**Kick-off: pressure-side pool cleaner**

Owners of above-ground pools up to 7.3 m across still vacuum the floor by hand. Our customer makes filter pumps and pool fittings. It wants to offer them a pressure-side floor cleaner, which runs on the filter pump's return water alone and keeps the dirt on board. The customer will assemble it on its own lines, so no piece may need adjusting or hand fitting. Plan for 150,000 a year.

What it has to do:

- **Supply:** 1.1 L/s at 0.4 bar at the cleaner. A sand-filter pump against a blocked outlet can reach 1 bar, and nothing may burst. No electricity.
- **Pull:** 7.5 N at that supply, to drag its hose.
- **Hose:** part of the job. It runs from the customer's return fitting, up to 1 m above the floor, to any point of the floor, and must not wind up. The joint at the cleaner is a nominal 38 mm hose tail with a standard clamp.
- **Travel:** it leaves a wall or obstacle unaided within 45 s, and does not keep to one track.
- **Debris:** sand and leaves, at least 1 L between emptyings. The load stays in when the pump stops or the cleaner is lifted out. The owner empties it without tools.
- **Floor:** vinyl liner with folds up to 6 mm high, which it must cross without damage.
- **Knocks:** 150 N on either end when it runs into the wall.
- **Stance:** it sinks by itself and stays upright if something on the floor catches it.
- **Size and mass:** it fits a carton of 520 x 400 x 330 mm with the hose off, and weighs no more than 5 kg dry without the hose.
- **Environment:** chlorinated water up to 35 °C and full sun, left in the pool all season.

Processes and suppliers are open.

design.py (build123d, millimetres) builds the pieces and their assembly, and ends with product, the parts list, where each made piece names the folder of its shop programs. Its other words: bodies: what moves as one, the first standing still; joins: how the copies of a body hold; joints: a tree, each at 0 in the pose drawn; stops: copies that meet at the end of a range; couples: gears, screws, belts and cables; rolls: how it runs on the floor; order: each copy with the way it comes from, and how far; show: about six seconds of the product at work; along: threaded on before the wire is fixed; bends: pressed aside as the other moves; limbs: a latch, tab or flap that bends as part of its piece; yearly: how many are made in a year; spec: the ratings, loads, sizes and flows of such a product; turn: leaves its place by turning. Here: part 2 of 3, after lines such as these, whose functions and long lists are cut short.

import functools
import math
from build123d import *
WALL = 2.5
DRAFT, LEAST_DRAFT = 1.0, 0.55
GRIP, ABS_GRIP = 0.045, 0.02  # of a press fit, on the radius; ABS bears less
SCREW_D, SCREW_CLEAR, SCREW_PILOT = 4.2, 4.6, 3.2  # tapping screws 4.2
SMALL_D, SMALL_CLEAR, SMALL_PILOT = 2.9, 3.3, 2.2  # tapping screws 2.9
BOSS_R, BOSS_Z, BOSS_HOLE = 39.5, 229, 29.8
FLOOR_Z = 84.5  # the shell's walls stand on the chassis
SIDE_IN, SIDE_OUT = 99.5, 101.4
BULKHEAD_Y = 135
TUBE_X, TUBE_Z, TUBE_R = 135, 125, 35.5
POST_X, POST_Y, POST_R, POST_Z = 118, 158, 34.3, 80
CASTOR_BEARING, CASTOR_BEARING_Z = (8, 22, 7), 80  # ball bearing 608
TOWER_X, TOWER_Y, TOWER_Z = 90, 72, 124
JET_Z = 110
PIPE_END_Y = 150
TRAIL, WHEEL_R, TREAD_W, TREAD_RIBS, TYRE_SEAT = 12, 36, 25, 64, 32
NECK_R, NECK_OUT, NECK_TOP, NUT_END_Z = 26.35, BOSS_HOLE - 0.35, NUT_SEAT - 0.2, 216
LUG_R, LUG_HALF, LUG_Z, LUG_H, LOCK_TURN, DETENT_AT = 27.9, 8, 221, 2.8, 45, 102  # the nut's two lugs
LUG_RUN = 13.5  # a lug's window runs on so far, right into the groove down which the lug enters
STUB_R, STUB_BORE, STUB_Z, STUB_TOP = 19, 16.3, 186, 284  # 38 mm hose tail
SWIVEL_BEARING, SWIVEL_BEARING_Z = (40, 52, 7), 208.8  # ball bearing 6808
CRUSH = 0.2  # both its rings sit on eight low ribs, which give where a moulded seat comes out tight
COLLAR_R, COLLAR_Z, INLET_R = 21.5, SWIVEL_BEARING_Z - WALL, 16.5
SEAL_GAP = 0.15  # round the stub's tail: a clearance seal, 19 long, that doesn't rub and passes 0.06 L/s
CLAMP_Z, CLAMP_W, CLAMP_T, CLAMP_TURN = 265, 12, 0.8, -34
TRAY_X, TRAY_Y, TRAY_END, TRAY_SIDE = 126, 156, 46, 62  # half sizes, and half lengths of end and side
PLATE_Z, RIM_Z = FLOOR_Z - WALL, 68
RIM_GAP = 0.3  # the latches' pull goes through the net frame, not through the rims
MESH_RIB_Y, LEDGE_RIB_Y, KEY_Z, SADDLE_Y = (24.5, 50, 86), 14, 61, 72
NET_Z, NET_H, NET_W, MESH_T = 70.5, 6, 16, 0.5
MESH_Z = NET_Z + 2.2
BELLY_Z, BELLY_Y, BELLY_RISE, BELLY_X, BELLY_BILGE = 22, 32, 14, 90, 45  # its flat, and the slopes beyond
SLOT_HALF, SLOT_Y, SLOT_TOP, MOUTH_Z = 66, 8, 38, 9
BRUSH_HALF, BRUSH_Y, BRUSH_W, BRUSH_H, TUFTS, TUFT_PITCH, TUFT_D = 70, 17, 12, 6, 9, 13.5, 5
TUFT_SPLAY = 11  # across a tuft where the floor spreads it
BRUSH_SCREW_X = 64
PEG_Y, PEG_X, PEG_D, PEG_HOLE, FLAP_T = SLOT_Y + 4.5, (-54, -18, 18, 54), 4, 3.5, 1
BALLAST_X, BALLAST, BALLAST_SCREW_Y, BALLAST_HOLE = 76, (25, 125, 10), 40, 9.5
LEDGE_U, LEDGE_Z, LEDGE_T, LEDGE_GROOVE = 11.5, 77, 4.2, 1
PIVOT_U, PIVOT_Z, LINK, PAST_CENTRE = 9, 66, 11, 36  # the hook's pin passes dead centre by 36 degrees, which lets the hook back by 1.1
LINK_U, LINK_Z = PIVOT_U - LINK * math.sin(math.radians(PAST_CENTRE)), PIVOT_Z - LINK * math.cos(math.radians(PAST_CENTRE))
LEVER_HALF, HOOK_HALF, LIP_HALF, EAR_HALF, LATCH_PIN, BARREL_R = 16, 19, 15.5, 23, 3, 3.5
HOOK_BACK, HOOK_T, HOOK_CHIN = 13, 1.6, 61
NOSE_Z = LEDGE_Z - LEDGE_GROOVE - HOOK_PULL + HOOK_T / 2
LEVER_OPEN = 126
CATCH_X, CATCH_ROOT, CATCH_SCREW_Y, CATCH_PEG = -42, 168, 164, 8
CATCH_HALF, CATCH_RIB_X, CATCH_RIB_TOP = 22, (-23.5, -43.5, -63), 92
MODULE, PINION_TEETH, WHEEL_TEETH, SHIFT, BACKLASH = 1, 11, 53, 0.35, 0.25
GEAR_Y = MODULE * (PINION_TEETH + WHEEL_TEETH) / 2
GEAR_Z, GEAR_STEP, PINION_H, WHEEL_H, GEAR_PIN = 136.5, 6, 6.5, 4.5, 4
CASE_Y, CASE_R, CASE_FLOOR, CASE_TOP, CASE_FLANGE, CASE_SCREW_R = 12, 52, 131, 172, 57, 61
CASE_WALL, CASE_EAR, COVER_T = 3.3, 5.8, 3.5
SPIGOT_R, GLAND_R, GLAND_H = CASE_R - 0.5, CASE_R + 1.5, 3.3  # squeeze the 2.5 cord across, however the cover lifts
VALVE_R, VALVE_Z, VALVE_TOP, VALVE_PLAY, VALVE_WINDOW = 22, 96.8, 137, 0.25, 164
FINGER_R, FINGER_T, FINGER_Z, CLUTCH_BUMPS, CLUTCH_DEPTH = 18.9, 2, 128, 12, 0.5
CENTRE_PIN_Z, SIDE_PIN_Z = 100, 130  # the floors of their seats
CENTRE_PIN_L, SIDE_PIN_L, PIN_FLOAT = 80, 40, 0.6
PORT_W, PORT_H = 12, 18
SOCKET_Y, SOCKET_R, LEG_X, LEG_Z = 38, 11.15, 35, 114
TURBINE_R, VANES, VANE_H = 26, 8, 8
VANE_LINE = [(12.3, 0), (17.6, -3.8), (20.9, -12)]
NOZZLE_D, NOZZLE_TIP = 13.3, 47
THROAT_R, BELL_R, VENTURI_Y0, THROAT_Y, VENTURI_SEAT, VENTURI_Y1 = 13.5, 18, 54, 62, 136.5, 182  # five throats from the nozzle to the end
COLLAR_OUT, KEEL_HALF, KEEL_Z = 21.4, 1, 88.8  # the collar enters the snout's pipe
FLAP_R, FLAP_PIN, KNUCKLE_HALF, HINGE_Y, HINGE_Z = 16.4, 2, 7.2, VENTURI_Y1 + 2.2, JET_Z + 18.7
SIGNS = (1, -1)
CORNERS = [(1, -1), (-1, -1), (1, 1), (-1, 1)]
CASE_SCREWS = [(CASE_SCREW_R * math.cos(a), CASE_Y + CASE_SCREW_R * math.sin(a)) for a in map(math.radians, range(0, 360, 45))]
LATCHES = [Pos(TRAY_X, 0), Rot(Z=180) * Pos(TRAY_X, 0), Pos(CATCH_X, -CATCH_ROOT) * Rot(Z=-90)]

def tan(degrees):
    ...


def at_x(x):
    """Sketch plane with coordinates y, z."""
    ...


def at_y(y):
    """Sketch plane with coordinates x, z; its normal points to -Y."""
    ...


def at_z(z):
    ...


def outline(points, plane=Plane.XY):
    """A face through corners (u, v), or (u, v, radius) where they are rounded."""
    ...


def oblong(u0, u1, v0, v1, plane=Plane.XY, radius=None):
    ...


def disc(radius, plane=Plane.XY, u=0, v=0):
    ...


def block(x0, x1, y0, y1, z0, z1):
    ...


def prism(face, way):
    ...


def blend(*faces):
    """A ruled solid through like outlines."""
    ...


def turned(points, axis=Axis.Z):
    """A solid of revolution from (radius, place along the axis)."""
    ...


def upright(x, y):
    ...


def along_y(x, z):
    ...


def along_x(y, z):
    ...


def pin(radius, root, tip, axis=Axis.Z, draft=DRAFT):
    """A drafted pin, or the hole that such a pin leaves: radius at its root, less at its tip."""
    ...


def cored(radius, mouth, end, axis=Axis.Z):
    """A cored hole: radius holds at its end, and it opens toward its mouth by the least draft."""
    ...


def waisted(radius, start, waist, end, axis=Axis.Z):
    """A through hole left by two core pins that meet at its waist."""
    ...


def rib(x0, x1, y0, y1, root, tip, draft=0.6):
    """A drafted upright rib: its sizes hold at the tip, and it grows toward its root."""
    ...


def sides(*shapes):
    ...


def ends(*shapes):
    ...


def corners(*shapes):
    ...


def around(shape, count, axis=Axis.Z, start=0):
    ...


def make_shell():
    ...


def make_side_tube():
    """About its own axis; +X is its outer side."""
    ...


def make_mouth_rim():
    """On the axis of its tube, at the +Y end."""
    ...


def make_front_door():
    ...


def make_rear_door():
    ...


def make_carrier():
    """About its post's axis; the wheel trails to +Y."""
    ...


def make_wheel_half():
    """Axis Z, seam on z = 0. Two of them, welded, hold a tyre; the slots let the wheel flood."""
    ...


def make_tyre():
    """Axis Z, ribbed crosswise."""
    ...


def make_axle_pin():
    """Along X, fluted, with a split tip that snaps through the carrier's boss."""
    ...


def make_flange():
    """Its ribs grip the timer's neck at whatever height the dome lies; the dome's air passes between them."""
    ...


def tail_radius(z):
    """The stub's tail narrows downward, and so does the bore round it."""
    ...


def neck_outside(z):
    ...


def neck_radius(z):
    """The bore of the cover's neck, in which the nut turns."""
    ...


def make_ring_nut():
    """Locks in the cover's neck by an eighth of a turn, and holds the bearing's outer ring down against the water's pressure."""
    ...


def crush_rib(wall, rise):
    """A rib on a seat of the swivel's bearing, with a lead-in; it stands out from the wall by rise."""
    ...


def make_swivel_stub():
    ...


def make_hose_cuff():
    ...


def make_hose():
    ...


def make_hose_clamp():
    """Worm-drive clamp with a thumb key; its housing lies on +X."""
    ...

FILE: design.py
# ---------------------------------------------------------------- chassis, net and tray


def octagon(inset, z):
    bend = math.degrees(math.atan2(TRAY_X - TRAY_END, TRAY_Y - TRAY_SIDE))
    quarter = [(TRAY_X - inset, TRAY_SIDE - inset * tan(bend / 2)), (TRAY_END - inset * tan(45 - bend / 2), TRAY_Y - inset)]
    half = quarter + [(-a, b) for a, b in quarter[::-1]]
    return outline([(*p, max(14 - inset, 3) if inset < 11 else 3) for p in half + [(a, -b) for a, b in half[::-1]]], at_z(z))


def octagonal(inset0, z0, inset1, z1):
    return blend(octagon(inset0, z0), octagon(inset1, z1))


def tower(x, y, top):
    """A hollow post that carries a screw up to its boss: outside, and the room for screw and driver."""
    axis = upright(x, y)
    return pin(7.3, FLOOR_Z - 1, top, axis), pin(5.2, PLATE_Z - 1, top - WALL, axis).fuse(pin(SCREW_CLEAR / 2, top - 4, top + 1, axis, 0))


def chassis_windows():
    """Openings from the net into the suction chamber, in each band between the ribs that back the mesh."""
    middle = [(4, 20, 3, 21.5), (4, 15, 27.5, 38), (45, 61, 3, 21.5), (30, 44, 27.5, 47), (47, 61, 27.5, 47)]
    outer = [(x, x + 17, y0, y1) for x in (5, 25, 45) for y0, y1 in ((53, 83), (89, 122))] + [(65, 80, 66, 83), (65, 80, 89, 100)]
    return corners(*[prism(oblong(*row, at_z(PLATE_Z - 0.5), 3), (0, 0, WALL + 1)) for row in middle + outer])


def ledge():
    """What a hook pulls on, in the latch's frame: its top at z = 0, a groove for the hook's nose, and a lead-in."""
    groove = [(PIVOT_U - 1.5, 0), (PIVOT_U - 0.8, -LEDGE_GROOVE), (PIVOT_U + 0.8, -LEDGE_GROOVE), (PIVOT_U + 1.3, 0)]
    points = [(-1.5, 0), *groove, (LEDGE_U - 0.7, 0), (LEDGE_U, -1), (LEDGE_U - 0.1, -LEDGE_T), (-1.5, -LEDGE_T)]
    return prism(outline(points, at_y(-HOOK_HALF)), (0, 2 * HOOK_HALF, 0))


TOWERS = [(sx * TOWER_X, sy * TOWER_Y, TOWER_Z) for sx, sy in CORNERS] + [(s * LEG_X, 0, LEG_Z) for s in SIGNS]


@functools.cache
def make_chassis():
    with BuildPart() as chassis:
        add(prism(oblong(-SIDE_OUT - 1, SIDE_OUT + 1, -BULKHEAD_Y - 2, BULKHEAD_Y + 2, at_z(PLATE_Z)), (0, 0, WALL)))
        add(corners(pin(POST_R + 0.5, 70, 90, upright(POST_X, POST_Y), 0)), mode=Mode.SUBTRACT)
        add(octagonal(0, FLOOR_Z, 0.25, RIM_Z + RIM_GAP))
        add(octagonal(2.6, PLATE_Z, 2.3, RIM_Z), mode=Mode.SUBTRACT)
        # seat of the net frame, ribs behind the mesh and the ledges, and the tongue that locates the shell
        add(octagonal(4, PLATE_Z + 1, 4.2, NET_Z + NET_H) - octagonal(6.2, PLATE_Z + 1, 6, NET_Z + NET_H))
        backing = [rib(-0.8, 0.8, -TRAY_Y, TRAY_Y, PLATE_Z + 1, NET_Z + NET_H + 0.5, 1), *ends(*[rib(-TRAY_X, TRAY_X, y - 0.8, y + 0.8, PLATE_Z + 1, NET_Z + NET_H + 0.5, 1) for y in MESH_RIB_Y])]
        backing += sides(*[rib(BALLAST_X - 10, TRAY_X, y - 0.8, y + 0.8, PLATE_Z + 1, NET_Z + NET_H + 0.5, 1) for y in (-LEDGE_RIB_Y, 0, LEDGE_RIB_Y)])
        backing += [rib(x - 0.8, x + 0.8, -TRAY_Y, -MESH_RIB_Y[1], PLATE_Z + 1, NET_Z + NET_H + 0.5, 1) for x in CATCH_RIB_X]
        add([b & prism(octagon(1.5, NET_Z), (0, 0, 20)) for b in backing])
        add(sides(rib(SIDE_IN - 2.1, SIDE_IN - 0.4, -110, 110, FLOOR_Z - 1, FLOOR_Z + 3, 1)) + ends(*sides(rib(28, 70, BULKHEAD_Y - 3, BULKHEAD_Y - 1.3, FLOOR_Z - 1, FLOOR_Z + 3, 1))))
        add(chassis_windows(), mode=Mode.SUBTRACT)
        add([tower(*t)[0] for t in TOWERS])
        # walls that tie the nozzles' forks to the timer's towers
        add(corners(Pos(25, 23) * Rot(Z=-66) * rib(-20, 20, -0.7, 0.7, FLOOR_Z - 1, JET_Z - 3)))
        add([tower(*t)[1] for t in TOWERS], mode=Mode.SUBTRACT)
        # forks that hold the nozzles in their sockets
        fork = blend(oblong(-19, 19, SOCKET_Y + 2.55, SOCKET_Y + 6, at_z(FLOOR_Z - 1)), oblong(-18.5, 18.5, SOCKET_Y + 2.8, SOCKET_Y + 5.7, at_z(JET_Z - 2)))
        add(ends(fork - pin(SOCKET_R, 30, 50, along_y(0, JET_Z), 0)))
        # bosses for the ballast
        boss = upright(BALLAST_X, BALLAST_SCREW_Y)
        add(corners(pin(4.35, FLOOR_Z - 1, FLOOR_Z + BALLAST[2] - 0.4, boss, 0.6), pin(3.4, PLATE_Z + 1, PLATE_Z - 2.2, boss)))
        add(corners(cored(SCREW_PILOT / 2, FLOOR_Z + BALLAST[2], PLATE_Z - 0.4, boss)), mode=Mode.SUBTRACT)
        # saddles for the venturis' keels
        saddle = rib(-4, 4, SADDLE_Y - 1, SADDLE_Y + 1, FLOOR_Z - 1, KEEL_Z + 2.8, 1) - rib(-KEEL_HALF - 0.2, KEEL_HALF + 0.2, 60, 80, KEEL_Z + 4, KEEL_Z - 0.2, 3)
        add(ends(saddle))
        # ledges for the side latches, each between two cheeks, and the ear for the catch
        cheek = prism(outline([(-1.5, -1), (PIVOT_U - 2, -1), (PIVOT_U - 2, 0.5), (0, FLOOR_Z - LEDGE_Z), (-1.5, FLOOR_Z - LEDGE_Z)], at_y(0)), (0, 25, 0)) & rib(-2, LEDGE_U, HOOK_HALF - 2, HOOK_HALF - 0.3, -1, 8, 1)
        add(sides(*[Pos(TRAY_X, 0, LEDGE_Z) * shape for shape in (ledge(), *ends(cheek))]))
        add(prism(oblong(CATCH_X - CATCH_HALF - 1, CATCH_X + CATCH_HALF + 1, -CATCH_ROOT - 1.5, -BULKHEAD_Y + 10, at_z(LEDGE_Z)) - octagon(1.5, LEDGE_Z), (0, 0, WALL)))
        add(pin(4.5, LEDGE_Z + 1, LEDGE_Z + 16, upright(CATCH_X, -CATCH_SCREW_Y)))
        # three ribs run from the ear through the bulkhead, and a fourth ties them to the boss
        brace = prism(outline([(-70, LEDGE_Z + 1), (-70, FLOOR_Z + 1), (15 - BULKHEAD_Y, CATCH_RIB_TOP), (-CATCH_SCREW_Y, CATCH_RIB_TOP), (-CATCH_ROOT - 1, LEDGE_Z + 3), (-CATCH_ROOT - 1, LEDGE_Z + 1)], at_x(-70)), (60, 0, 0))
        brace -= prism(octagon(1.5, RIM_Z), (0, 0, PLATE_Z + 1 - RIM_Z))
        add([brace & rib(x - 0.75, x + 0.75, -CATCH_ROOT - 2, -60, LEDGE_Z + 1, CATCH_RIB_TOP + 1, 1) for x in CATCH_RIB_X])
        add(rib(CATCH_RIB_X[-1], CATCH_RIB_X[0], 1.2 - CATCH_SCREW_Y, 2.7 - CATCH_SCREW_Y, LEDGE_Z + 1, CATCH_RIB_TOP - 0.5, 1))
        # a key, on which the end latch's brace lands if the tray is offered the wrong way round
        add(rib(-CATCH_X - 11, -CATCH_X - 9, TRAY_Y + 0.6, TRAY_Y + 7, PLATE_Z, KEY_Z).fuse(rib(-CATCH_X - 11, -CATCH_X - 9, TRAY_Y - 1.5, TRAY_Y + 2, PLATE_Z, RIM_Z + 1)))
        add([pin(1.5, LEDGE_Z + 1, LEDGE_Z - 2.8, upright(CATCH_X + s * CATCH_PEG, -CATCH_SCREW_Y), 0) for s in SIGNS])
        add(cored(SCREW_PILOT / 2, LEDGE_Z - 1, LEDGE_Z + 14, upright(CATCH_X, -CATCH_SCREW_Y)), mode=Mode.SUBTRACT)
    return chassis.part


@functools.cache
def make_catch():
    """The end latch's ledge, about its screw; z = 0 is its top."""
    reach = CATCH_ROOT + LEDGE_U - CATCH_SCREW_Y
    with BuildPart() as catch:
        with BuildSketch():
            add(oblong(-CATCH_HALF, CATCH_HALF, 3 - reach, 7))
            Circle(SCREW_CLEAR / 2, mode=Mode.SUBTRACT)
            with Locations((CATCH_PEG, 0), (-CATCH_PEG, 0)):
                Circle(1.65, mode=Mode.SUBTRACT)
        extrude(amount=3, dir=(0, 0, -1))
        add(block(-HOOK_HALF, HOOK_HALF, -reach, CATCH_SCREW_Y - CATCH_ROOT - 1.5, -3, 0), mode=Mode.SUBTRACT)
        add(Pos(0, CATCH_SCREW_Y - CATCH_ROOT) * Rot(Z=-90) * (ledge() - block(-2, 1, -30, 30, -5, 1)))
        add(sides(rib(CATCH_HALF - 1.6, CATCH_HALF - 0.4, 7.5 - reach, 6.5, -1, -5.5, 1)))
    return catch.part


@functools.cache
def make_ballast():
    with BuildPart() as ballast:
        Box(*BALLAST, align=(Align.CENTER, Align.CENTER, Align.MIN))
        with Locations((0, BALLAST_SCREW_Y, BALLAST[2]), (0, -BALLAST_SCREW_Y, BALLAST[2])):
            Hole(BALLAST_HOLE / 2)
    return ballast.part


@functools.cache
def make_net_mesh():
    with BuildPart() as mesh:
        extrude(octagon(NET_W - 3, 0), MESH_T)  # an open weave
    return mesh.part


@functools.cache
def make_net_frame():
    """Moulded over the edge of the mesh, which lies on z = 0."""
    low, top = NET_Z - MESH_Z, NET_Z + NET_H - MESH_Z
    with BuildPart() as frame:
        add(blend(octagon(3, low), octagon(2.9, 0), octagon(3, top)))
        add(blend(octagon(NET_W + 3.1, low), octagon(NET_W + 3, 0), octagon(NET_W + 3.2, top)), mode=Mode.SUBTRACT)
        add(octagonal(10.2, low + 4.2, 10, top + 1), mode=Mode.SUBTRACT)
        add(octagonal(5.3, low - 1, 5.5, low + 2.5) - octagonal(10.2, low - 1, 9.9, low + 2.5), mode=Mode.SUBTRACT)
        add(make_net_mesh(), mode=Mode.SUBTRACT)
    return frame.part


def belly(inset):
    """The tray's bowl: flat in the middle, rising to both ends and rounded to both sides."""
    def profile(flat, slope, radius, z, plane):
        knee = flat - inset * tan(slope / 2)
        half = [(knee, z + inset, radius - inset), (170, z + inset + (170 - knee) * tan(slope)), (170, 120)]
        return outline(half + [(-p[0], *p[1:]) for p in half[::-1]], plane)

    lengthwise = prism(profile(BELLY_Y, BELLY_RISE, 40, BELLY_Z, at_x(-140)), (280, 0, 0))
    crosswise = prism(profile(BELLY_X, BELLY_BILGE, 45, BELLY_Z - 0.5, at_y(-170)), (0, 340, 0))
    return octagonal(3 + inset, RIM_Z + 0.5, 10 + inset, BELLY_Z - 2) & lengthwise & crosswise


def is_sharp(edge, solid):
    first, second = (f.normal_at(edge @ 0.5) for f in solid.faces() if any(edge.is_same(e) for e in f.edges()))
    return first.get_angle(second) > 10


def latch_ear(way, root):
    """One of the two ribs that carry a latch's pin, in the latch's frame; root is where it leaves the belly."""
    top = PIVOT_Z + 5
    profile = outline([root, (PIVOT_U - 10, root[1] + 3 + (45 - root[1]) * 0.6, 22), (PIVOT_U + 5.5, LINK_Z - 3, 12), (PIVOT_U + 4.5, top, 4), (PIVOT_U - 4, top, 3), (PIVOT_U - 6, RIM_Z - 0.5), (root[0], RIM_Z - 0.5)], at_y(-40))
    blade = blend(*[oblong(-60, 20, way * (EAR_HALF + g), way * (EAR_HALF + 2.7 - g), at_z(z)) for z, g in ((25, 0.45), (RIM_Z - 1, 0), (top + 1, 0.1))])
    return prism(profile, (0, 80, 0)) & blade


def latch_pin_holes():
    return [place * pin(LATCH_PIN / 2 - ABS_GRIP, -EAR_HALF - 4, EAR_HALF + 4, along_y(PIVOT_U, PIVOT_Z), 0) for place in LATCHES]


def floor_slot(grow, z0=MOUTH_Z - 1, z1=SLOT_TOP + 1, flare=0.6):
    return blend(*[oblong(-SLOT_HALF - g, SLOT_HALF + g, -SLOT_Y - g, SLOT_Y + g, at_z(z), 4 + g) for z, g in ((z0, grow + flare), (z1, grow))])


@functools.cache
def make_tray():
    with BuildPart() as tray:
        add(belly(0))
        fillet([e for e in tray.edges() if e.bounding_box().max.Z < RIM_Z - 5 and is_sharp(e, tray.part)], 3)
        add(prism(octagon(0.25, RIM_Z - WALL), (0, 0, WALL)))
        add([place * latch_ear(way, root) for place, root in zip(LATCHES, ((-27, 33), (-27, 33), (-52, 44))) for way in SIGNS])
        add(LATCHES[2] * block(TRAY_Y - CATCH_ROOT - 22, 2, -EAR_HALF - 1, EAR_HALF + 1, RIM_Z - WALL, RIM_Z - 0.5))  # braces the end latch's ears
        add(belly(WALL), mode=Mode.SUBTRACT)
        add(octagonal(2.7, RIM_Z - 0.5, 2.9, NET_Z) - octagonal(5.2, RIM_Z - 0.5, 5.1, NET_Z))
        # frame round the brushes and the slot, with a boss in its front wall
        edge = BRUSH_Y + BRUSH_W / 2 + 0.4
        add(rib(-BRUSH_HALF - 2.6, BRUSH_HALF + 2.6, -edge - 2.2, edge + 2.2, BELLY_Z + 1, BELLY_Z - 5, 1).fuse(pin(3, BELLY_Z + 1, BELLY_Z - 6, upright(8, -edge - 1.5))) - rib(-BRUSH_HALF - 0.4, BRUSH_HALF + 0.4, -edge, edge, BELLY_Z - 7, BELLY_Z, 1))
        # the slot's lips, which bring the suction down to the floor, and its chimney, with pegs for the flap
        add([floor_slot(2.6, MOUTH_Z, BELLY_Z + 1, -0.25), floor_slot(2.2, BELLY_Z + 1, SLOT_TOP, 0.3)])
        for x in PEG_X:
            r, head = PEG_D / 2, SLOT_TOP + FLAP_T + 0.1
            peg = turned([(0, SLOT_TOP - 1), (r, SLOT_TOP - 1), (r, head), (r + 0.2, head + 0.2), (r + 0.2, head + 0.8), (r - 0.6, head + 2), (0, head + 2)], upright(x, PEG_Y))
            add([pin(3.1, BELLY_Z + 1, SLOT_TOP, upright(x, PEG_Y)), peg])
            add(pin(1.4, BELLY_Z - 1, SLOT_TOP - 2, upright(x, PEG_Y), 0.6), mode=Mode.SUBTRACT)
        add(floor_slot(0), mode=Mode.SUBTRACT)
        add(corners(pin(3.2, BELLY_Z + 1, BELLY_Z + 13.5, upright(BRUSH_SCREW_X, BRUSH_Y))))
        add(corners(cored(SMALL_PILOT / 2, BELLY_Z - 1, BELLY_Z + 11.5, upright(BRUSH_SCREW_X, BRUSH_Y))), mode=Mode.SUBTRACT)
        add(latch_pin_holes(), mode=Mode.SUBTRACT)
    return tray.part


@functools.cache
def make_intake_flap():
    with BuildPart() as flap:
        with BuildSketch():
            add(oblong(-SLOT_HALF - 3, SLOT_HALF + 3, -SLOT_Y - 3, PEG_Y + 6, radius=4))
            with Locations(*[(x, PEG_Y) for x in PEG_X]):
                Circle(PEG_HOLE / 2, mode=Mode.SUBTRACT)
        extrude(amount=FLAP_T)
    return flap.part


TUFT_X = [(k - (TUFTS - 1) / 2) * TUFT_PITCH for k in range(TUFTS)]


@functools.cache
def make_brush_strip():
    """z = 0 lies against the tray."""
    with BuildPart() as strip:
        add(rib(-BRUSH_HALF + 0.1, BRUSH_HALF - 0.1, -BRUSH_W / 2 + 0.1, BRUSH_W / 2 - 0.1, 0, -BRUSH_H, 1))
        add([cored(TUFT_D / 2 - GRIP, -BRUSH_H - 1, -1.5, upright(x, 0)) for x in TUFT_X], mode=Mode.SUBTRACT)
        add([rib(x + 4.4, x + TUFT_PITCH - 4.4, -3.9, 3.9, 1, -BRUSH_H + 2, 1) for x in TUFT_X[:-1]], mode=Mode.SUBTRACT)
        add(sides(pin(3.2, -BRUSH_H - 1, -WALL, upright(BRUSH_SCREW_X, 0)), pin(SMALL_CLEAR / 2, -4, 1, upright(BRUSH_SCREW_X, 0), 0)), mode=Mode.SUBTRACT)
    return strip.part


@functools.cache
def make_tuft():
    """Bristles of 0.15, trimmed 1.5 longer than they stand: the floor bows and spreads them."""
    with BuildPart() as tuft:
        add(turned([(0, 0), (TUFT_D / 2, 0), (TUFT_D / 2, 0.5 - BRUSH_H), (TUFT_SPLAY / 2, 1.5 - BELLY_Z), (0, 1.5 - BELLY_Z)]))  # drawn as one body
    return tuft.part


SIDE_TIP = (-19, BELLY_Z - 0.55 + (TRAY_X - 19 - BELLY_X) * tan(BELLY_BILGE))
END_TIP = (-36, BELLY_Z - 0.05 + (CATCH_ROOT - 36 - BELLY_Y) * tan(BELLY_RISE))


def finger_notch(tip):
    return pin(11, 20, 55, upright(tip[0] - 7, 0), 0)


def latch_lever(knee, tip):
    """In the latch's frame. The hook's pull keeps the tip against the tray; the tongue meets the ledge when the lever is open."""
    def blade(y, less):
        t = 2.8 - less
        return outline([(PIVOT_U - 1.4 + less, PIVOT_Z + 1), (LINK_U - 1.4 + less, LINK_Z + 1), (knee[0], knee[1] - less, 16), (tip[0] + less, tip[1] - less), (tip[0] + 0.8 + less, tip[1] - t),
                        (knee[0] + 1.3, knee[1] - t - 0.3, 18), (LINK_U + t - 1.4, LINK_Z - 1.2), (PIVOT_U + t - 1.4, PIVOT_Z - 1)], at_y(y))

    pivot, under = along_y(PIVOT_U, PIVOT_Z), LEDGE_Z - LEDGE_T
    tongue = outline([(PIVOT_U, PIVOT_Z + 2), (PIVOT_U + 0.8, under), (LEDGE_U + 0.3, under, 0.5), (PIVOT_U + 3, PIVOT_Z)], at_y(-4))
    with BuildPart() as lever:
        add(blend(blade(-LEVER_HALF, 0.25), blade(0, 0), blade(LEVER_HALF, 0.25)))
        add(ends(pin(2.7, LEVER_HALF, EAR_HALF - 0.3, pivot, 0.6), pin(BARREL_R, 0, LEVER_HALF, pivot, 0.6), pin(BARREL_R, 0, LEVER_HALF, along_y(LINK_U, LINK_Z), 0.6)))
        add(prism(tongue, (0, 8, 0)).rotate(pivot, LEVER_OPEN))
        add([waisted(LATCH_PIN / 2 + 0.1, -30, 0, 30, along_y(u, z)) for u, z in ((PIVOT_U, PIVOT_Z), (LINK_U, LINK_Z))], mode=Mode.SUBTRACT)
        add(finger_notch(tip), mode=Mode.SUBTRACT)
    return lever.part


@functools.cache
def make_side_lever():
    return latch_lever((-5, 47), SIDE_TIP)


@functools.cache
def make_end_lever():
    return latch_lever((-7, 50.5), END_TIP)


def hook_flank():
    """All beyond the inner face of one of a hook's ears, behind its plate."""
    return blend(*[oblong(LEVER_HALF + g, 60, 30, 100, at_x(u)) for u, g in ((HOOK_BACK, 0.25), (HOOK_BACK - 40, 0.7))])


def hook_throat():
    """Half of the room behind the hook's nose, as its slide forms it."""
    inner, roof = PIVOT_U + HOOK_T / 2, LEDGE_Z + 0.3
    return blend(*[outline([(inner - g, roof + g, 0.4), (HOOK_BACK, roof + g, 1), (HOOK_BACK, NOSE_Z - 4), (inner - g, NOSE_Z - 4)], at_y(y)) for y, g in ((0, 0), (60, 0.6))])

@functools.cache
def make_latch_hook():
    """In the latch's frame. Its thin plate is the toggle's spring; the lever passes under its chin, so that the hook can be flipped clear."""
    top, heel = LEDGE_Z + 0.5 + HOOK_T, LINK_Z - 0.5
    half = [(5, HOOK_CHIN + 2.5), (7.5, HOOK_CHIN), (LEVER_HALF + 0.25, HOOK_CHIN), (LEVER_HALF + 0.25, heel), (HOOK_HALF, heel), (HOOK_HALF, LEDGE_Z - 3, 3), (LIP_HALF, LEDGE_Z - 1, 2), (LIP_HALF, top)]
    lip = outline([(HOOK_BACK, top), (PIVOT_U - HOOK_T / 2, top - 0.1, 1.5), (PIVOT_U - HOOK_T / 2, NOSE_Z), (HOOK_BACK, NOSE_Z)], at_y(-LIP_HALF))
    ear = outline([(HOOK_BACK, heel), (LINK_U + 3, LINK_Z - 3.6, 10), (LINK_U - 3.5, LINK_Z - 3.6, 3.3), (LINK_U - 3.5, LINK_Z + 3.3, 3.2), (HOOK_BACK - 0.9, PIVOT_Z - 2.7, 3.2), (HOOK_BACK - 0.8, PIVOT_Z + 2, 10), (HOOK_BACK, PIVOT_Z + 6)], at_y(0))
    with BuildPart() as hook:
        add(prism(outline(half + [(-p[0], *p[1:]) for p in half[::-1]], at_x(HOOK_BACK)), (HOOK_T, 0, 0)))
        add([prism(lip, (0, 2 * LIP_HALF, 0)), pin(HOOK_T / 2, -LIP_HALF, LIP_HALF, along_y(PIVOT_U, NOSE_Z), 0)])
        add(ends(hook_throat()), mode=Mode.SUBTRACT)
        add(ends(prism(ear, (0, HOOK_HALF, 0)) & hook_flank()))
        add(pin(LATCH_PIN / 2 - GRIP, -30, 30, along_y(LINK_U, LINK_Z), 0), mode=Mode.SUBTRACT)
    return hook.part


# ---------------------------------------------------------------- timer, valve and jets


def gear_outline(teeth, shift, z):
    """Involute teeth. A pinion has a tooth on +Y, a wheel a gap."""
    pitch_r, pressure = MODULE * teeth / 2, math.radians(20)
    base, tip, root = pitch_r * math.cos(pressure), pitch_r + MODULE * (0.95 + shift), pitch_r - MODULE * (1.25 - shift)
    start = max(base, root)

    def half_angle(r):
        roll = math.acos(min(base / r, 1))
        return (math.pi / 2 + 2 * shift * math.tan(pressure) - BACKLASH / MODULE / 2) / teeth + math.tan(pressure) - pressure - math.tan(roll) + roll

    def point(r, angle):
        return Vector(r * math.cos(angle), r * math.sin(angle), z)

    edges, pitch = [], 2 * math.pi / teeth
    radii = (start, (start + tip) / 2, tip)
    for k in range(teeth):
        middle = math.pi / 2 + (k + 0.5 * (shift < 0)) * pitch
        up, down = ([point(r, middle + way * half_angle(r)) for r in radii] for way in (-1, 1))
        gap = [down[0], point(root, middle + half_angle(start)), point(root, middle + pitch - half_angle(start)), point(start, middle + pitch - half_angle(start))]
        edges += [Edge.make_three_point_arc(*up), Edge.make_line(up[2], down[2]), Edge.make_three_point_arc(*down[::-1])]
        edges += [Edge.make_line(a, b) for a, b in zip(gap, gap[1:]) if (a - b).length > 1e-6]
    return Face(Wire(edges))


GEAR_BORE, PIN_SEAT = GEAR_PIN / 2 + 0.1, GEAR_PIN / 2 + 0.03
GEAR_H = 2 * GEAR_STEP


@functools.cache
def make_timer_gear():
    with BuildPart() as gear:
        extrude(gear_outline(PINION_TEETH, SHIFT, 0), PINION_H + 0.5)
        extrude(gear_outline(WHEEL_TEETH, -SHIFT, PINION_H), WHEEL_H)
        add(pin(3.9, PINION_H, GEAR_H, draft=0))
        add(turned([(4.3, PINION_H + 2.2), (22.6, PINION_H + 2.2), (22.8, GEAR_H), (4.1, GEAR_H)]), mode=Mode.SUBTRACT)
        add(waisted(GEAR_BORE, -1, PINION_H, GEAR_H + 1), mode=Mode.SUBTRACT)
    return gear.part


@functools.cache
def make_turbine():
    """Water comes down on the disc and leaves between vanes that sweep back 57 degrees: at 1.1 L/s it runs free at 550 rpm, and at 510 in the train."""
    deck_z = PINION_H + 2

    def vane(z, half):
        line = Edge.make_three_point_arc(*[(x, y, z) for x, y in VANE_LINE])
        arcs = [Edge.make_three_point_arc(*[line @ t + (line % t).cross(Vector(0, 0, side)) for t in (0, 0.5, 1)]) for side in (half, -half)]
        return Face(Wire([*arcs, Edge.make_line(arcs[0] @ 0, arcs[1] @ 0), Edge.make_line(arcs[0] @ 1, arcs[1] @ 1)]))

    with BuildPart() as turbine:
        extrude(gear_outline(PINION_TEETH, SHIFT, 0), PINION_H + 0.5)
        add(turned([(0, PINION_H), (TURBINE_R, PINION_H), (TURBINE_R, deck_z), (4.3, deck_z, 1.5), (4, deck_z + VANE_H), (0, deck_z + VANE_H)]))
        add(around(blend(vane(deck_z - 0.5, 0.85), vane(deck_z + VANE_H, 0.65)), VANES))
        add(waisted(GEAR_BORE, -1, PINION_H, 20), mode=Mode.SUBTRACT)
    return turbine.part


def barrel_radius(z):
    return VALVE_R - (VALVE_TOP - z) * tan(0.55)


VALVE_SKIRT_TOP = JET_Z + PORT_H / 2 + 3
SLEEVE_TOP = VALVE_TOP - 0.6  # leaves room under the wheel for the gate's vestige
VALVE_HUB_Z, VALVE_HUB_TOP = FINGER_Z, GEAR_Z + GEAR_STEP - 0.2


def valve_window():
    """A little less than half of the sleeve is cut away, so one port opens as the other shuts and the flow never stops."""
    def sector(z, angle):
        return outline([(0, 0), (30, 30 / tan(angle / 2)), (30, 30), (-30, 30), (-30, 30 / tan(angle / 2))], at_z(z))

    return blend(sector(VALVE_Z - 1, VALVE_WINDOW + 2), sector(VALVE_SKIRT_TOP, VALVE_WINDOW))


@functools.cache
def make_valve():
    """The sleeve, which floats in the barrel."""
    top, bore = SLEEVE_TOP, FINGER_R + 0.6
    with BuildPart() as valve:
        add(turned([(bore + 0.3, VALVE_Z), (barrel_radius(VALVE_Z) - 0.6, VALVE_Z), (barrel_radius(VALVE_Z + 1) - VALVE_PLAY, VALVE_Z + 1), (barrel_radius(top) - VALVE_PLAY, top), (bore + 0.4, top), (bore, FINGER_Z)]))
        add(valve_window(), mode=Mode.SUBTRACT)
        bump = turned([(0, FINGER_Z), (1.5, FINGER_Z), (1.5, FINGER_Z + 3), (0.5, FINGER_Z + 4.5), (0, FINGER_Z + 4.5)], upright(FINGER_R - CLUTCH_DEPTH + 1.5, 0))
        add(around(bump, CLUTCH_BUMPS, start=180 / CLUTCH_BUMPS))
    return valve.part


def valve_finger():
    """One of the four fingers by which the wheel drives the sleeve."""
    def section(z, g):
        return (disc(FINGER_R + g, at_z(z)) & oblong(FINGER_R - FINGER_T - 0.1 - g, 30, -3.6 - g, 3.6 + g, at_z(z))).face()

    return blend(section(FINGER_Z, 0), section(VALVE_TOP, (VALVE_TOP - FINGER_Z) * tan(LEAST_DRAFT)))


def valve_gaps():
    """The water's way between the spokes of the valve's wheel."""
    gap = (disc(VALVE_R - 2.6, at_z(VALVE_TOP - 1)) & oblong(1.1, 30, 1.1, 30, at_z(VALVE_TOP - 1))) - disc(4.6, at_z(VALVE_TOP - 1))
    pads = [block(FINGER_R - 3, 30, -4.2, 4.2, VALVE_TOP - 2, VALVE_TOP + 7).rotate(Axis.Z, a) for a in (0, 90)]
    return around(prism(gap.face(), (0, 0, 7)) - pads, 4)


@functools.cache
def make_valve_wheel():
    """The train's last wheel. Its fingers stand between the sleeve's bumps: they turn it with 0.1 N m, and spring past at 0.6 if it jams, a fifth of what the teeth bear."""
    with BuildPart() as wheel:
        extrude(gear_outline(WHEEL_TEETH, -SHIFT, VALVE_TOP), WHEEL_H)
        add(turned([(22.8, VALVE_TOP + 2.2), (23, VALVE_TOP + 5), (FINGER_R - 3.6, VALVE_TOP + 5), (FINGER_R - 3.4, VALVE_TOP + 2.2)]), mode=Mode.SUBTRACT)
        add(valve_gaps(), mode=Mode.SUBTRACT)
        add(around(valve_finger(), 4))
        add(turned([(0, VALVE_HUB_Z), (4, VALVE_HUB_Z), (4.3, VALVE_TOP + 0.5), (3.9, VALVE_HUB_TOP), (0, VALVE_HUB_TOP)]))
        add(waisted(GEAR_BORE, VALVE_HUB_Z - 1, VALVE_TOP, GEAR_Z + GEAR_STEP + 1), mode=Mode.SUBTRACT)
    return wheel.part


def case_floor(lower):
    """All above the case's floor, a funnel toward the valve."""
    return turned([(0, CASE_FLOOR - 1 - lower), (80, CASE_FLOOR - 1 - lower + 80 * tan(2)), (80, 200), (0, 200)])


def case_port():
    """Socket and port of the +Y jet, as its slide forms them."""
    socket = turned([(0, VALVE_R + 3), (SOCKET_R - 0.15, VALVE_R + 3), (SOCKET_R, SOCKET_Y - 2.7), (12.6, SOCKET_Y - 2.7), (12.6, SOCKET_Y + 1), (0, SOCKET_Y + 1)], along_y(0, JET_Z))
    port = blend(*[oblong(-PORT_W / 2 - g, PORT_W / 2 + g, JET_Z - PORT_H / 2 - g, JET_Z + PORT_H / 2 + g, at_y(y), 3) for y, g in ((VALVE_R - 3, 0), (VALVE_R + 4, 0.15))])
    return socket.fuse(port)


def case_plate(z0, z1):
    """The flange of case or cover, drafted from z0."""
    return pin(CASE_FLANGE, z0, z1, upright(0, CASE_Y)).fuse(*[pin(CASE_EAR, z0, z1, upright(x, y)) for x, y in CASE_SCREWS])


@functools.cache
def make_timer_case():
    centre, bottom = upright(0, CASE_Y), VALVE_Z - 4
    with BuildPart() as case:
        add(pin(CASE_R + CASE_WALL, CASE_TOP, CASE_FLOOR - 6, centre) & case_floor(CASE_WALL))
        add(case_plate(CASE_TOP - 3, CASE_TOP))
        add(pin(CASE_FLANGE - 0.1, CASE_TOP - 3, CASE_TOP - GLAND_H - WALL, centre))
        # screw bosses, each tied to the wall by a gusset
        add([pin(4.3, CASE_TOP - 1, CASE_TOP - 15, upright(x, y)) for x, y in CASE_SCREWS])
        gusset = prism(outline([(CASE_R, CASE_TOP - 1), (CASE_SCREW_R - 2.5, CASE_TOP - 1), (CASE_SCREW_R - 2.7, CASE_TOP - 16), (CASE_R, CASE_TOP - 34)], at_y(-3)), (0, 6, 0))
        add([Pos(0, CASE_Y) * copy for copy in around(gusset & rib(0, 70, -1.1, 1.1, CASE_TOP, CASE_TOP - 35), len(CASE_SCREWS))])
        # ribs under the floor, deepest at the barrel
        floor_ribs = [rib(VALVE_R, 70, -1.1, 1.1, CASE_FLOOR, LEG_Z).rotate(Axis.Z, a) for a in (0, 30, 150, 180, 220, 320)] + sides(rib(17.5, 19.7, 12, 70, CASE_FLOOR, LEG_Z))
        under = turned([(0, LEG_Z + 1), (30, LEG_Z + 1), (70, LEG_Z + 9), (70, CASE_FLOOR), (0, CASE_FLOOR)]) & pin(CASE_R + 2, CASE_FLOOR, LEG_Z, centre)
        add([r & under for r in floor_ribs])
        add(pin(CASE_R, CASE_TOP, CASE_FLOOR - 6, centre) & case_floor(0), mode=Mode.SUBTRACT)
        add(turned([(0, CASE_TOP - GLAND_H), (GLAND_R, CASE_TOP - GLAND_H), (GLAND_R, CASE_TOP - 0.6), (GLAND_R + 0.4, CASE_TOP), (0, CASE_TOP)], centre), mode=Mode.SUBTRACT)
        # valve barrel with its two sockets
        add(turned([(0, bottom), (VALVE_R + 2.2, bottom, 2), (VALVE_R + 2.8, CASE_FLOOR - 1), (VALVE_R + 2.4, VALVE_TOP), (0, VALVE_TOP)]))
        add(ends(pin(14.9, 12, SOCKET_Y, along_y(0, JET_Z))))
        add(sides(pin(4.5, CASE_FLOOR - 1, LEG_Z, upright(LEG_X, 0))))
        add(pin(4.1, CASE_FLOOR - 1, GEAR_Z, upright(0, GEAR_Y)))
        add(turned([(0, bottom + WALL), (barrel_radius(bottom + WALL), bottom + WALL), (VALVE_R, VALVE_TOP - 0.5), (VALVE_R + 0.5, VALVE_TOP), (0, VALVE_TOP)]), mode=Mode.SUBTRACT)
        add(ends(case_port()), mode=Mode.SUBTRACT)
        add(pin(4.3, bottom + 1, CENTRE_PIN_Z + 7))
        add(pin(2, bottom - 1, CENTRE_PIN_Z - WALL), mode=Mode.SUBTRACT)
        add([cored(PIN_SEAT, z + 8, z, upright(0, y)) for y, z in ((0, CENTRE_PIN_Z), (GEAR_Y, SIDE_PIN_Z))], mode=Mode.SUBTRACT)
        add(sides(cored(SCREW_PILOT / 2, LEG_Z, LEG_Z + 14.8, upright(LEG_X, 0))), mode=Mode.SUBTRACT)
        add([cored(SCREW_PILOT / 2, CASE_TOP + 1, CASE_TOP - 16, upright(x, y)) for x, y in CASE_SCREWS], mode=Mode.SUBTRACT)
    return case.part


def lug_window():
    """The window in the neck that holds a lug, as its slide forms it."""
    return blend(*[oblong(-LUG_RUN - g, LUG_HALF + 0.1 + g, LUG_Z - LUG_H - 0.4 - g, LUG_Z + g, at_y(y)) for y, g in ((18, 0), (60, 0.4))]) - pin(NECK_R - 0.5, 210, 230, draft=0)


def lug_way():
    """The groove down which a lug enters, and the notch for its detent."""
    groove = pin(LUG_R + 0.35, NECK_TOP + 1, LUG_Z - LUG_H - 0.4, draft=0.75) & rib(-LUG_HALF - 0.3, LUG_HALF + 0.3, 15, 30, NECK_TOP + 1, LUG_Z - LUG_H - 0.4, 1)
    return [groove.rotate(Axis.Z, LOCK_TURN), cored(1.25, NECK_TOP + 1, LUG_Z + 4, upright(NECK_R - 0.7, 0)).rotate(Axis.Z, DETENT_AT)]


def ring_gap(more):
    """The room between the neck and the inlet pipe inside it."""
    top, step = COLLAR_Z - 3.7 + more, STUB_Z - 3.5 + more
    return turned([(INLET_R + 2.1 - more, CASE_TOP - 1), (NECK_R + 0.9 + more, CASE_TOP - 1), (NECK_R + 0.5 + more, top), (STUB_R + 2.8 - more, top), (STUB_R + 2.5 - more, step), (INLET_R + 2.4 - more, step)])


@functools.cache
def make_timer_cover():
    centre, deck, well = upright(0, CASE_Y), CASE_TOP + COVER_T, COLLAR_Z - 1
    seat = SWIVEL_BEARING[1] / 2 + CRUSH
    with BuildPart() as cover:
        add(case_plate(CASE_TOP, deck))
        add(turned([(SPIGOT_R - 2.4, CASE_TOP - 6.5), (SPIGOT_R - 0.9, CASE_TOP - 6.5), (SPIGOT_R - 0.05, CASE_TOP - 5), (SPIGOT_R, CASE_TOP + 1), (SPIGOT_R - 2.6, CASE_TOP + 1)], centre))
        # a hoop, and a rib from the neck toward each screw
        add(turned([(GLAND_R, CASE_TOP + 1), (GLAND_R + 2.7, CASE_TOP + 1), (GLAND_R + 2.5, deck + 11), (GLAND_R + 0.2, deck + 11)], centre))
        roof = turned([(0, CASE_TOP), (70, CASE_TOP), (70, deck + 8), (NECK_OUT, deck + 22), (0, deck + 22)]) & pin(GLAND_R + 1.2, CASE_TOP, NECK_TOP, centre, 0)
        add([(Pos(0, CASE_Y) * spoke) & roof for spoke in around(rib(15, 70, -1, 1, CASE_TOP + 1, deck + 23), len(CASE_SCREWS))])
        add(turned([(0, CASE_TOP + 1), (neck_outside(CASE_TOP + 1), CASE_TOP + 1), (neck_outside(NECK_TOP - 0.7), NECK_TOP - 0.7), (NECK_OUT - 0.5, NECK_TOP), (0, NECK_TOP)]))
        add(ring_gap(0), mode=Mode.SUBTRACT)
        add(turned([(0, CASE_TOP - 1), (INLET_R - 0.2, CASE_TOP - 1), (INLET_R, STUB_Z - 1), (tail_radius(STUB_Z - 1) + SEAL_GAP, STUB_Z - 1), (tail_radius(well - 0.5) + SEAL_GAP, well - 0.5), (STUB_R + 0.9, well),
                    (seat - 1.6, well), (seat - 1.5, SWIVEL_BEARING_Z), (seat, SWIVEL_BEARING_Z), (neck_radius(NUT_END_Z), NUT_END_Z), (neck_radius(NECK_TOP - 0.6), NECK_TOP - 0.6), (NECK_R + 0.6, NECK_TOP), (0, NECK_TOP)]), mode=Mode.SUBTRACT)
        add(around(crush_rib(seat, -CRUSH - GRIP), 8, start=22.5))
        add([copy for cut in (lug_window(), *lug_way()) for copy in around(cut, 2)], mode=Mode.SUBTRACT)
        # spider and sockets for the two gear pins
        add(around(rib(3, INLET_R + 0.5, -0.8, 0.8, CASE_TOP, CASE_TOP + 10, 1), 3, start=30))
        add([turned([(0, CASE_TOP - 0.6), (4.3, CASE_TOP - 0.6), (4, CASE_TOP + 11), (2, CASE_TOP + 13), (0, CASE_TOP + 13)]), pin(4.3, CASE_TOP + 1, GEAR_Z + 2 * GEAR_H + 0.4, upright(0, GEAR_Y))])
        for y, z, top in ((0, CASE_TOP - 0.6, CENTRE_PIN_Z + CENTRE_PIN_L), (GEAR_Y, GEAR_Z + 2 * GEAR_H + 0.4, SIDE_PIN_Z + SIDE_PIN_L)):
            add(turned([(0, z - 1), (GEAR_BORE + 0.6, z - 1), (GEAR_BORE + 0.6, z), (PIN_SEAT + 0.1, z + 0.6), (PIN_SEAT, top + PIN_FLOAT), (0, top + PIN_FLOAT)], upright(0, y)), mode=Mode.SUBTRACT)
        add([pin(SCREW_CLEAR / 2, CASE_TOP - 1, deck + 1, upright(x, y), 0) for x, y in CASE_SCREWS], mode=Mode.SUBTRACT)
    return cover.part


@functools.cache
def make_nozzle():
    """Along +Z, measured from the valve's axis."""
    r, tail = SOCKET_R - 0.2, VALVE_R + 5
    with BuildPart() as nozzle:
        add(turned([(r - 1.7, tail), (r - 0.6, tail), (r - 0.1, tail + 1), (r + 0.05, SOCKET_Y), (14.5, SOCKET_Y), (14.5, SOCKET_Y + WALL), (r, SOCKET_Y + WALL), (r - 0.1, NOZZLE_TIP - 3),
                    (NOZZLE_D / 2 + 1.4, NOZZLE_TIP), (NOZZLE_D / 2, NOZZLE_TIP), (NOZZLE_D / 2 + 0.1, NOZZLE_TIP - 4)]))
    return nozzle.part


def venturi_bore():
    """A bell mouth, and a mixing tube that opens only by its core's draft."""
    return [(BELL_R - 1.3, VENTURI_Y0), (THROAT_R + 0.1, VENTURI_Y0 + 3.5, 6), (THROAT_R, THROAT_Y), (THROAT_R + (VENTURI_Y1 - THROAT_Y) * tan(LEAST_DRAFT), VENTURI_Y1)]


@functools.cache
def make_venturi():
    """At the +Y end. Its keel keys it in the bulkhead and lies in a saddle; two rails end in the eyes for the flap's pin."""
    axis, face, end = along_y(0, JET_Z), VENTURI_SEAT + WALL, venturi_bore()[-1][0]
    with BuildPart() as venturi:
        add(turned([*venturi_bore(), (end + 1.9, VENTURI_Y1), (end + 2.4, face), (24.5, face - 0.1), (24.5, VENTURI_SEAT + 0.3), (BELL_R, VENTURI_SEAT), (BELL_R, BULKHEAD_Y - 1.5),
                    (THROAT_R + 3, BULKHEAD_Y - 4.5), (THROAT_R + 2.3, THROAT_Y - 1), (BELL_R, VENTURI_Y0 + 1.5), (BELL_R, VENTURI_Y0)], axis))
        add(turned([(COLLAR_OUT - 1.9, face - 1), (COLLAR_OUT + 0.2, face - 1), (COLLAR_OUT, PIPE_END_Y + 2), (COLLAR_OUT - 0.6, PIPE_END_Y + 3), (COLLAR_OUT - 1.7, PIPE_END_Y + 3)], axis))
        keel = outline([(THROAT_Y, JET_Z - THROAT_R - 1.5), (SADDLE_Y - 4, KEEL_Z), (face - 1, KEEL_Z), (face - 1, JET_Z - THROAT_R - 1.5)], at_x(-KEEL_HALF))
        add(prism(keel, (2 * KEEL_HALF, 0, 0)))
        side = outline([(face - 1, JET_Z + 10), (VENTURI_Y1, JET_Z + 10), (VENTURI_Y1, HINGE_Z - 2.7), (HINGE_Y + 2.7, HINGE_Z - 2.7, 2.6), (HINGE_Y + 2.7, HINGE_Z + 2.6, 2.6), (face - 1, HINGE_Z + 3.1)], at_x(0))
        rail = blend(*[oblong(KNUCKLE_HALF + 0.3 - g, KNUCKLE_HALF + 2.3 + g, JET_Z, 140, at_y(y)) for y, g in ((face - 1, 0.5), (HINGE_Y + 3, 0))])
        add(sides(prism(side, (15, 0, 0)) & rail - pin(end + 1, face - 2, VENTURI_Y1 + 1, axis, 0)))
        add(pin(FLAP_PIN / 2 - ABS_GRIP, -20, 20, along_x(HINGE_Y, HINGE_Z), 0), mode=Mode.SUBTRACT)
    return venturi.part


def flap_bore():
    return waisted(FLAP_PIN / 2 + 0.1, -60, 0, 60, along_x(HINGE_Y, HINGE_Z))


@functools.cache
def make_outlet_flap():
    """Hangs on the venturi at the +Y end and shuts it while the other jet works."""
    with BuildPart() as flap:
        with BuildSketch(at_y(HINGE_Y)):
            with Locations((0, JET_Z)):
                Circle(FLAP_R)
            with Locations((0, HINGE_Z - 3)):
                Rectangle(2 * KNUCKLE_HALF, 6)
        extrude(amount=2, dir=(0, -1, 0))
        add(pin(2.2, -KNUCKLE_HALF, KNUCKLE_HALF, along_x(HINGE_Y, HINGE_Z), 0))
        add(flap_bore(), mode=Mode.SUBTRACT)
    return flap.part


# ---------------------------------------------------------------- standard parts


@functools.cache
def tapping_screw(d, length):
    """Pan head with a cross recess; the head bears on z = 0."""
    head_r, head_h = 0.95 * d, 0.83 * d
    with BuildPart() as screw:
        add(turned([(0, -length), (0.1 * d, -length), (d / 2, 0.8 * d - length), (d / 2, 0), (head_r, 0), (head_r, 0.55 * head_h), (0.62 * d, head_h), (0, head_h)]))
        add(around(block(-d / 2, d / 2, -0.11 * d, 0.11 * d, 0.4 * head_h, head_h), 4)[:2], mode=Mode.SUBTRACT)
    return screw.part


@functools.cache
def dowel(d, length):
    with BuildPart() as part:
        Cylinder(d / 2, length, align=(Align.CENTER, Align.CENTER, Align.MIN))
        chamfer(part.edges().filter_by(GeomType.CIRCLE), d / 10)
    return part.part


@functools.cache
def hinge_pin(d, length):
    with BuildPart() as part:
        add(dowel(d, length))
        add(around(block(d / 2 - 0.15, d, -0.12, 0.12, length - 2.5, length), 12), mode=Mode.SUBTRACT)  # the knurl's crests stand 0.1 proud
    return part.part


@functools.cache
def bearing_ring(size, outer):
    """One ring of a ball bearing."""
    bore, outside, width = size
    split = bore / 2 + 0.32 * (outside - bore) / 2  # balls and cage are drawn as part of the outer ring
    with BuildPart() as ring:
        add(washer(2 * split + 0.6, outside, width) if outer else washer(bore, 2 * split, width))
        chamfer([e for e in ring.edges().filter_by(GeomType.CIRCLE) if abs(2 * e.radius - (outside if outer else bore)) < 0.01], 0.3)
    return ring.part


@functools.cache
def o_ring(bore, cord):
    with BuildPart() as ring:
        Torus((bore + cord) / 2, cord / 2)
    return ring.part


@functools.cache
def washer(bore, outside, thick):
    with BuildPart() as part:
        with BuildSketch():
            Circle(outside / 2)
            Circle(bore / 2, mode=Mode.SUBTRACT)
        extrude(amount=thick)
    return part.part


# ---------------------------------------------------------------- the product

POSTS = [Pos(sx * POST_X, sy * POST_Y) for sx, sy in CORNERS]
AXLES = [post * Pos(0, TRAIL, WHEEL_R) for post in POSTS]
ENDS = [Rot(Z=180), Rot(Z=0)]  # front, rear
UPWARD = Rot(X=180)  # a screw that is driven from below
ALONG_Y = Rot(X=-90)

if __name__ == "__main__":
    assembly = Compound(children=[
        Pos() * make_shell(),  # Shell-1
        *[end * Pos(-TUBE_X, 0, TUBE_Z) * Rot(Z=180) * make_side_tube() for end in ENDS],  # Side tube
        *[Pos(sx * TUBE_X, 0, TUBE_Z) * ENDS[sy > 0] * make_mouth_rim() for sx, sy in CORNERS],  # Mouth rim
        ENDS[0] * make_front_door(),  # Front door-1
        ENDS[1] * make_rear_door(),  # Rear door-1
        *[post * make_carrier() for post in POSTS],  # Carrier
        *[post * Pos(0, 0, CASTOR_BEARING_Z) * bearing_ring(CASTOR_BEARING, False) for post in POSTS],  # Castor bearing inner
        *[post * Pos(0, 0, CASTOR_BEARING_Z) * bearing_ring(CASTOR_BEARING, True) for post in POSTS],  # Castor bearing outer
        *[post * Pos(0, 0, CASTOR_BEARING_Z - 1) * washer(4.3, 12, 1) for post in POSTS],  # Castor washer
        *[post * Pos(0, 0, CASTOR_BEARING_Z - 1) * UPWARD * tapping_screw(SCREW_D, 13) for post in POSTS],  # Castor screw
        *[axle * Rot(Y=90) * flip * make_wheel_half() for axle in AXLES for flip in (Pos(), UPWARD)],  # Wheel half
        *[axle * Rot(Y=90) * make_tyre() for axle in AXLES],  # Tyre
        *[axle * make_axle_pin() for axle in AXLES],  # Axle pin
        Pos(0, 0, BOSS_Z) * make_flange(),  # Flange-1
        Pos() * make_ring_nut(),  # Ring nut-1
        Pos() * make_swivel_stub(),  # Swivel stub-1
        Pos(0, 0, SWIVEL_BEARING_Z) * bearing_ring(SWIVEL_BEARING, False),  # Swivel bearing inner-1
        Pos(0, 0, SWIVEL_BEARING_Z) * bearing_ring(SWIVEL_BEARING, True),  # Swivel bearing outer-1
        Pos() * make_hose_cuff(),  # Hose cuff-1
        Pos() * make_hose(),  # Hose-1
        Pos(0, 0, CLAMP_Z) * Rot(Z=CLAMP_TURN) * make_hose_clamp(),  # Hose clamp-1
        Pos() * make_chassis(),  # Chassis-1
        *[Pos(x, y, top - WALL) * UPWARD * tapping_screw(SCREW_D, 16) for x, y, top in TOWERS],  # Chassis screw
        Pos(CATCH_X, -CATCH_SCREW_Y, LEDGE_Z) * make_catch(),  # Catch-1
        Pos(CATCH_X, -CATCH_SCREW_Y, LEDGE_Z - 3) * UPWARD * tapping_screw(SCREW_D, 16),  # Catch screw-1
        *[Pos(s * BALLAST_X, 0, FLOOR_Z) * make_ballast() for s in SIGNS],  # Ballast
        *[Pos(sx * BALLAST_X, sy * BALLAST_SCREW_Y, FLOOR_Z + BALLAST[2]) * washer(4.3, 12, 1) for sx, sy in CORNERS],  # Ballast washer
        *[Pos(sx * BALLAST_X, sy * BALLAST_SCREW_Y, FLOOR_Z + BALLAST[2] + 1) * tapping_screw(SCREW_D, 13) for sx, sy in CORNERS],  # Ballast screw
        Pos(0, 0, MESH_Z) * make_net_frame(),  # Net frame-1
        Pos(0, 0, MESH_Z) * make_net_mesh(),  # Net mesh-1
        Pos() * make_tray(),  # Tray-1
        Pos(0, 0, SLOT_TOP) * make_intake_flap(),  # Intake flap-1
        *[Pos(0, -s * BRUSH_Y, BELLY_Z) * make_brush_strip() for s in SIGNS],  # Brush strip
        *[Pos(x, -s * BRUSH_Y, BELLY_Z - 1.5) * make_tuft() for s in SIGNS for x in TUFT_X],  # Tuft
        *[Pos(sx * BRUSH_SCREW_X, sy * BRUSH_Y, BELLY_Z - WALL) * UPWARD * tapping_screw(SMALL_D, 13) for sx, sy in CORNERS],  # Brush screw
        *[place * make_side_lever() for place in LATCHES[:2]],  # Side lever
        LATCHES[2] * make_end_lever(),  # End lever-1
        *[place * make_latch_hook() for place in LATCHES],  # Latch hook
        *[place * Pos(PIVOT_U, -25, PIVOT_Z) * ALONG_Y * hinge_pin(LATCH_PIN, 50) for place in LATCHES],  # Lever pin
        *[place * Pos(LINK_U, -HOOK_HALF, LINK_Z) * ALONG_Y * hinge_pin(LATCH_PIN, 2 * HOOK_HALF) for place in LATCHES],  # Hook pin
        Pos() * make_timer_case(),  # Timer case-1
        Pos() * make_timer_cover(),  # Timer cover-1
        Pos(0, CASE_Y, CASE_TOP - GLAND_H + 1.25) * o_ring(103, 2.5),  # Case seal-1
        *[Pos(x, y, CASE_TOP + COVER_T) * tapping_screw(SCREW_D, 16) for x, y in CASE_SCREWS],  # Case screw
        Pos() * make_valve(),  # Valve-1
        Pos() * make_valve_wheel(),  # Valve wheel-1
        Pos(0, 0, CENTRE_PIN_Z) * dowel(GEAR_PIN, CENTRE_PIN_L),  # Centre pin-1
        Pos(0, GEAR_Y, SIDE_PIN_Z) * dowel(GEAR_PIN, SIDE_PIN_L),  # Side pin-1
        *[Pos(0, GEAR_Y * (k % 2 == 0), GEAR_Z + k * GEAR_STEP) * Rot(Z=180 * (k % 2 == 0)) * make_timer_gear() for k in range(3)],  # Timer gear
        Pos(0, 0, GEAR_Z + 3 * GEAR_STEP) * make_turbine(),  # Turbine-1
        *[end * Pos(0, 0, JET_Z) * ALONG_Y * make_nozzle() for end in ENDS],  # Nozzle
        *[end * Pos(0, SOCKET_Y - 1.35, JET_Z) * ALONG_Y * o_ring(22, 2) for end in ENDS],  # Nozzle seal
        *[end * make_venturi() for end in ENDS],  # Venturi
        *[end * make_outlet_flap() for end in ENDS],  # Outlet flap
        *[end * Pos(-10, HINGE_Y, HINGE_Z) * Rot(Y=90) * hinge_pin(FLAP_PIN, 20) for end in ENDS],  # Flap pin
    ])

GREY, DARK, SLATE, WHITE = "#b2b4b4 plastic", "#2e3034 plastic", "#5c6068 plastic", "#f2f2f0 plastic"
UP, DOWN = (0, 0, 1), (0, 0, -1)
CASTORS = list(enumerate(["front right", "front left", "rear right", "rear left"], 1))
JETS = [(1, "front", -1), (2, "rear", 1)]
CLIPS = [(1, "right", "Side lever-1"), (2, "left", "Side lever-2"), (3, "end", "End lever-1")]
HOOK_OPEN, HOOK_SHUT = {1: -133, 2: -133, 3: -152}, 2.8  # its chin, and its plate, meet the lever
HOOK_SWUNG = -62  # it swings back so far as the lever opens, its nose rocking in the groove; the two turns are listed one after the other
LEDGES = ["Chassis-1", "Chassis-1", "Catch-1"]
FLAP_LIFT = 80


def made(name, material, finish, **more):
    return {name: {"folder": name.lower().replace(" ", "_"), "material": material, "finish": finish, **more}}


def copies(piece, count):
    return [f"{piece}-{k + 1}" for k in range(count)]


def hinge(name, on, moves, at, axis, **more):
    return {"name": name, "type": "hinge", "on": on, "moves": moves, "at": list(at), "axis": list(axis), **more}


def latch_way(k, outward, across):
    """A direction of latch k in the product."""
    return [round(v) for v in (LATCHES[k - 1] * Pos(outward, across)).position - LATCHES[k - 1].position]


def put(what, way=None, travel=0):
    return {"put": [what] if isinstance(what, str) else what, **({"from": list(way), "travel": travel} if way else {})}


product = {
    "name": "Pressure-side pool cleaner",
    "yearly": 150000,
    "pieces": {
        **made("Shell", "PVC", GREY),
        **made("Side tube", "PVC", GREY),
        **made("Mouth rim", "ASA", SLATE),
        **made("Front door", "PVC", GREY),
        **made("Rear door", "PVC", GREY),
        **made("Carrier", "PVC", GREY),
        **made("Wheel half", "ASA", DARK),
        **made("Tyre", "TPE", "#1c1c1e plastic"),
        **made("Axle pin", "acetal (POM)", GREY),
        **made("Flange", "ASA", DARK),
        **made("Ring nut", "ASA", DARK),
        **made("Swivel stub", "acetal (POM)", DARK),
        **made("Hose cuff", "LDPE", WHITE),
        **made("Hose", "LDPE", WHITE, flexible=True),
        **made("Chassis", "ABS", DARK),
        **made("Catch", "ABS", DARK),
        **made("Ballast", "stainless steel 316", "stainless steel"),
        **made("Net frame", "PP", WHITE),
        **made("Net mesh", "fabric", "#8f9bb0 plastic"),  # polyester monofilament
        **made("Tray", "ABS", DARK),
        **made("Intake flap", "rubber EPDM", "black rubber"),
        **made("Brush strip", "PP", WHITE),
        **made("Side lever", "acetal (POM)", DARK),
        **made("End lever", "acetal (POM)", DARK),
        **made("Latch hook", "acetal (POM)", DARK, flexible=True),
        **made("Timer case", "ABS", DARK),
        **made("Timer cover", "ABS", DARK),
        **made("Valve", "acetal (POM)", WHITE),
        **made("Valve wheel", "acetal (POM)", WHITE),
        **made("Timer gear", "acetal (POM)", WHITE),
        **made("Turbine", "acetal (POM)", WHITE),
        **made("Nozzle", "ABS", WHITE),
        **made("Venturi", "ABS", GREY),
        **made("Outlet flap", "acetal (POM)", DARK),
        "Hose clamp": {"bought": "worm-drive hose clamp 32-50 x 12 with thumb key, A4", "material": "stainless steel 316", "finish": "stainless steel", "grams": 26},
        "Tuft": {"bought": "nylon bristle tuft 5 mm with anchor staple", "material": "PA6", "finish": "black plastic", "grams": 0.3},  # cut from bought filament and wire by a tufting machine
        **{name: {"bought": "large washer ISO7093 M4, 12 x 1, A4", "material": "stainless steel 316", "finish": "stainless steel", "grams": 0.8} for name in ("Castor washer", "Ballast washer")},

        **{name: {"bought": f"hinge pin {d} x {length}, knurled at one end, A4", "material": "stainless steel 316", "finish": "stainless steel", "grams": round(0.0063 * d * d * length, 1)}
           for name, d, length in (("Lever pin", LATCH_PIN, 50), ("Hook pin", LATCH_PIN, 2 * HOOK_HALF), ("Flap pin", FLAP_PIN, 20))},
        **{f"Castor bearing {ring}": {"bought": "BEARING 608", "material": "stainless steel 316", "finish": "stainless steel"} for ring in ("inner", "outer")},
        **{f"Swivel bearing {ring}": {"bought": "ball bearing 6808, 40 x 52 x 7, open, acetal rings and 316 balls", "material": "acetal (POM)", "finish": WHITE, "grams": grams} for ring, grams in (("inner", 2.5), ("outer", 6))},
        "Case seal": {"bought": "ORING 103x2.5", "material": "rubber EPDM"},
        "Nozzle seal": {"bought": "ORING 22x2", "material": "rubber EPDM"},
        **{name: {"bought": size, "material": "stainless steel 316", "finish": "stainless steel"} for name, size in {
            "Castor screw": "TAPPING 4.2x13", "Catch screw": "TAPPING 4.2x16", "Chassis screw": "TAPPING 4.2x16", "Case screw": "TAPPING 4.2x16",
            "Ballast screw": "TAPPING 4.2x13", "Brush screw": "TAPPING 2.9x13",
            "Centre pin": "ISO2338 4x80", "Side pin": "ISO2338 4x40"}.items()},
    },
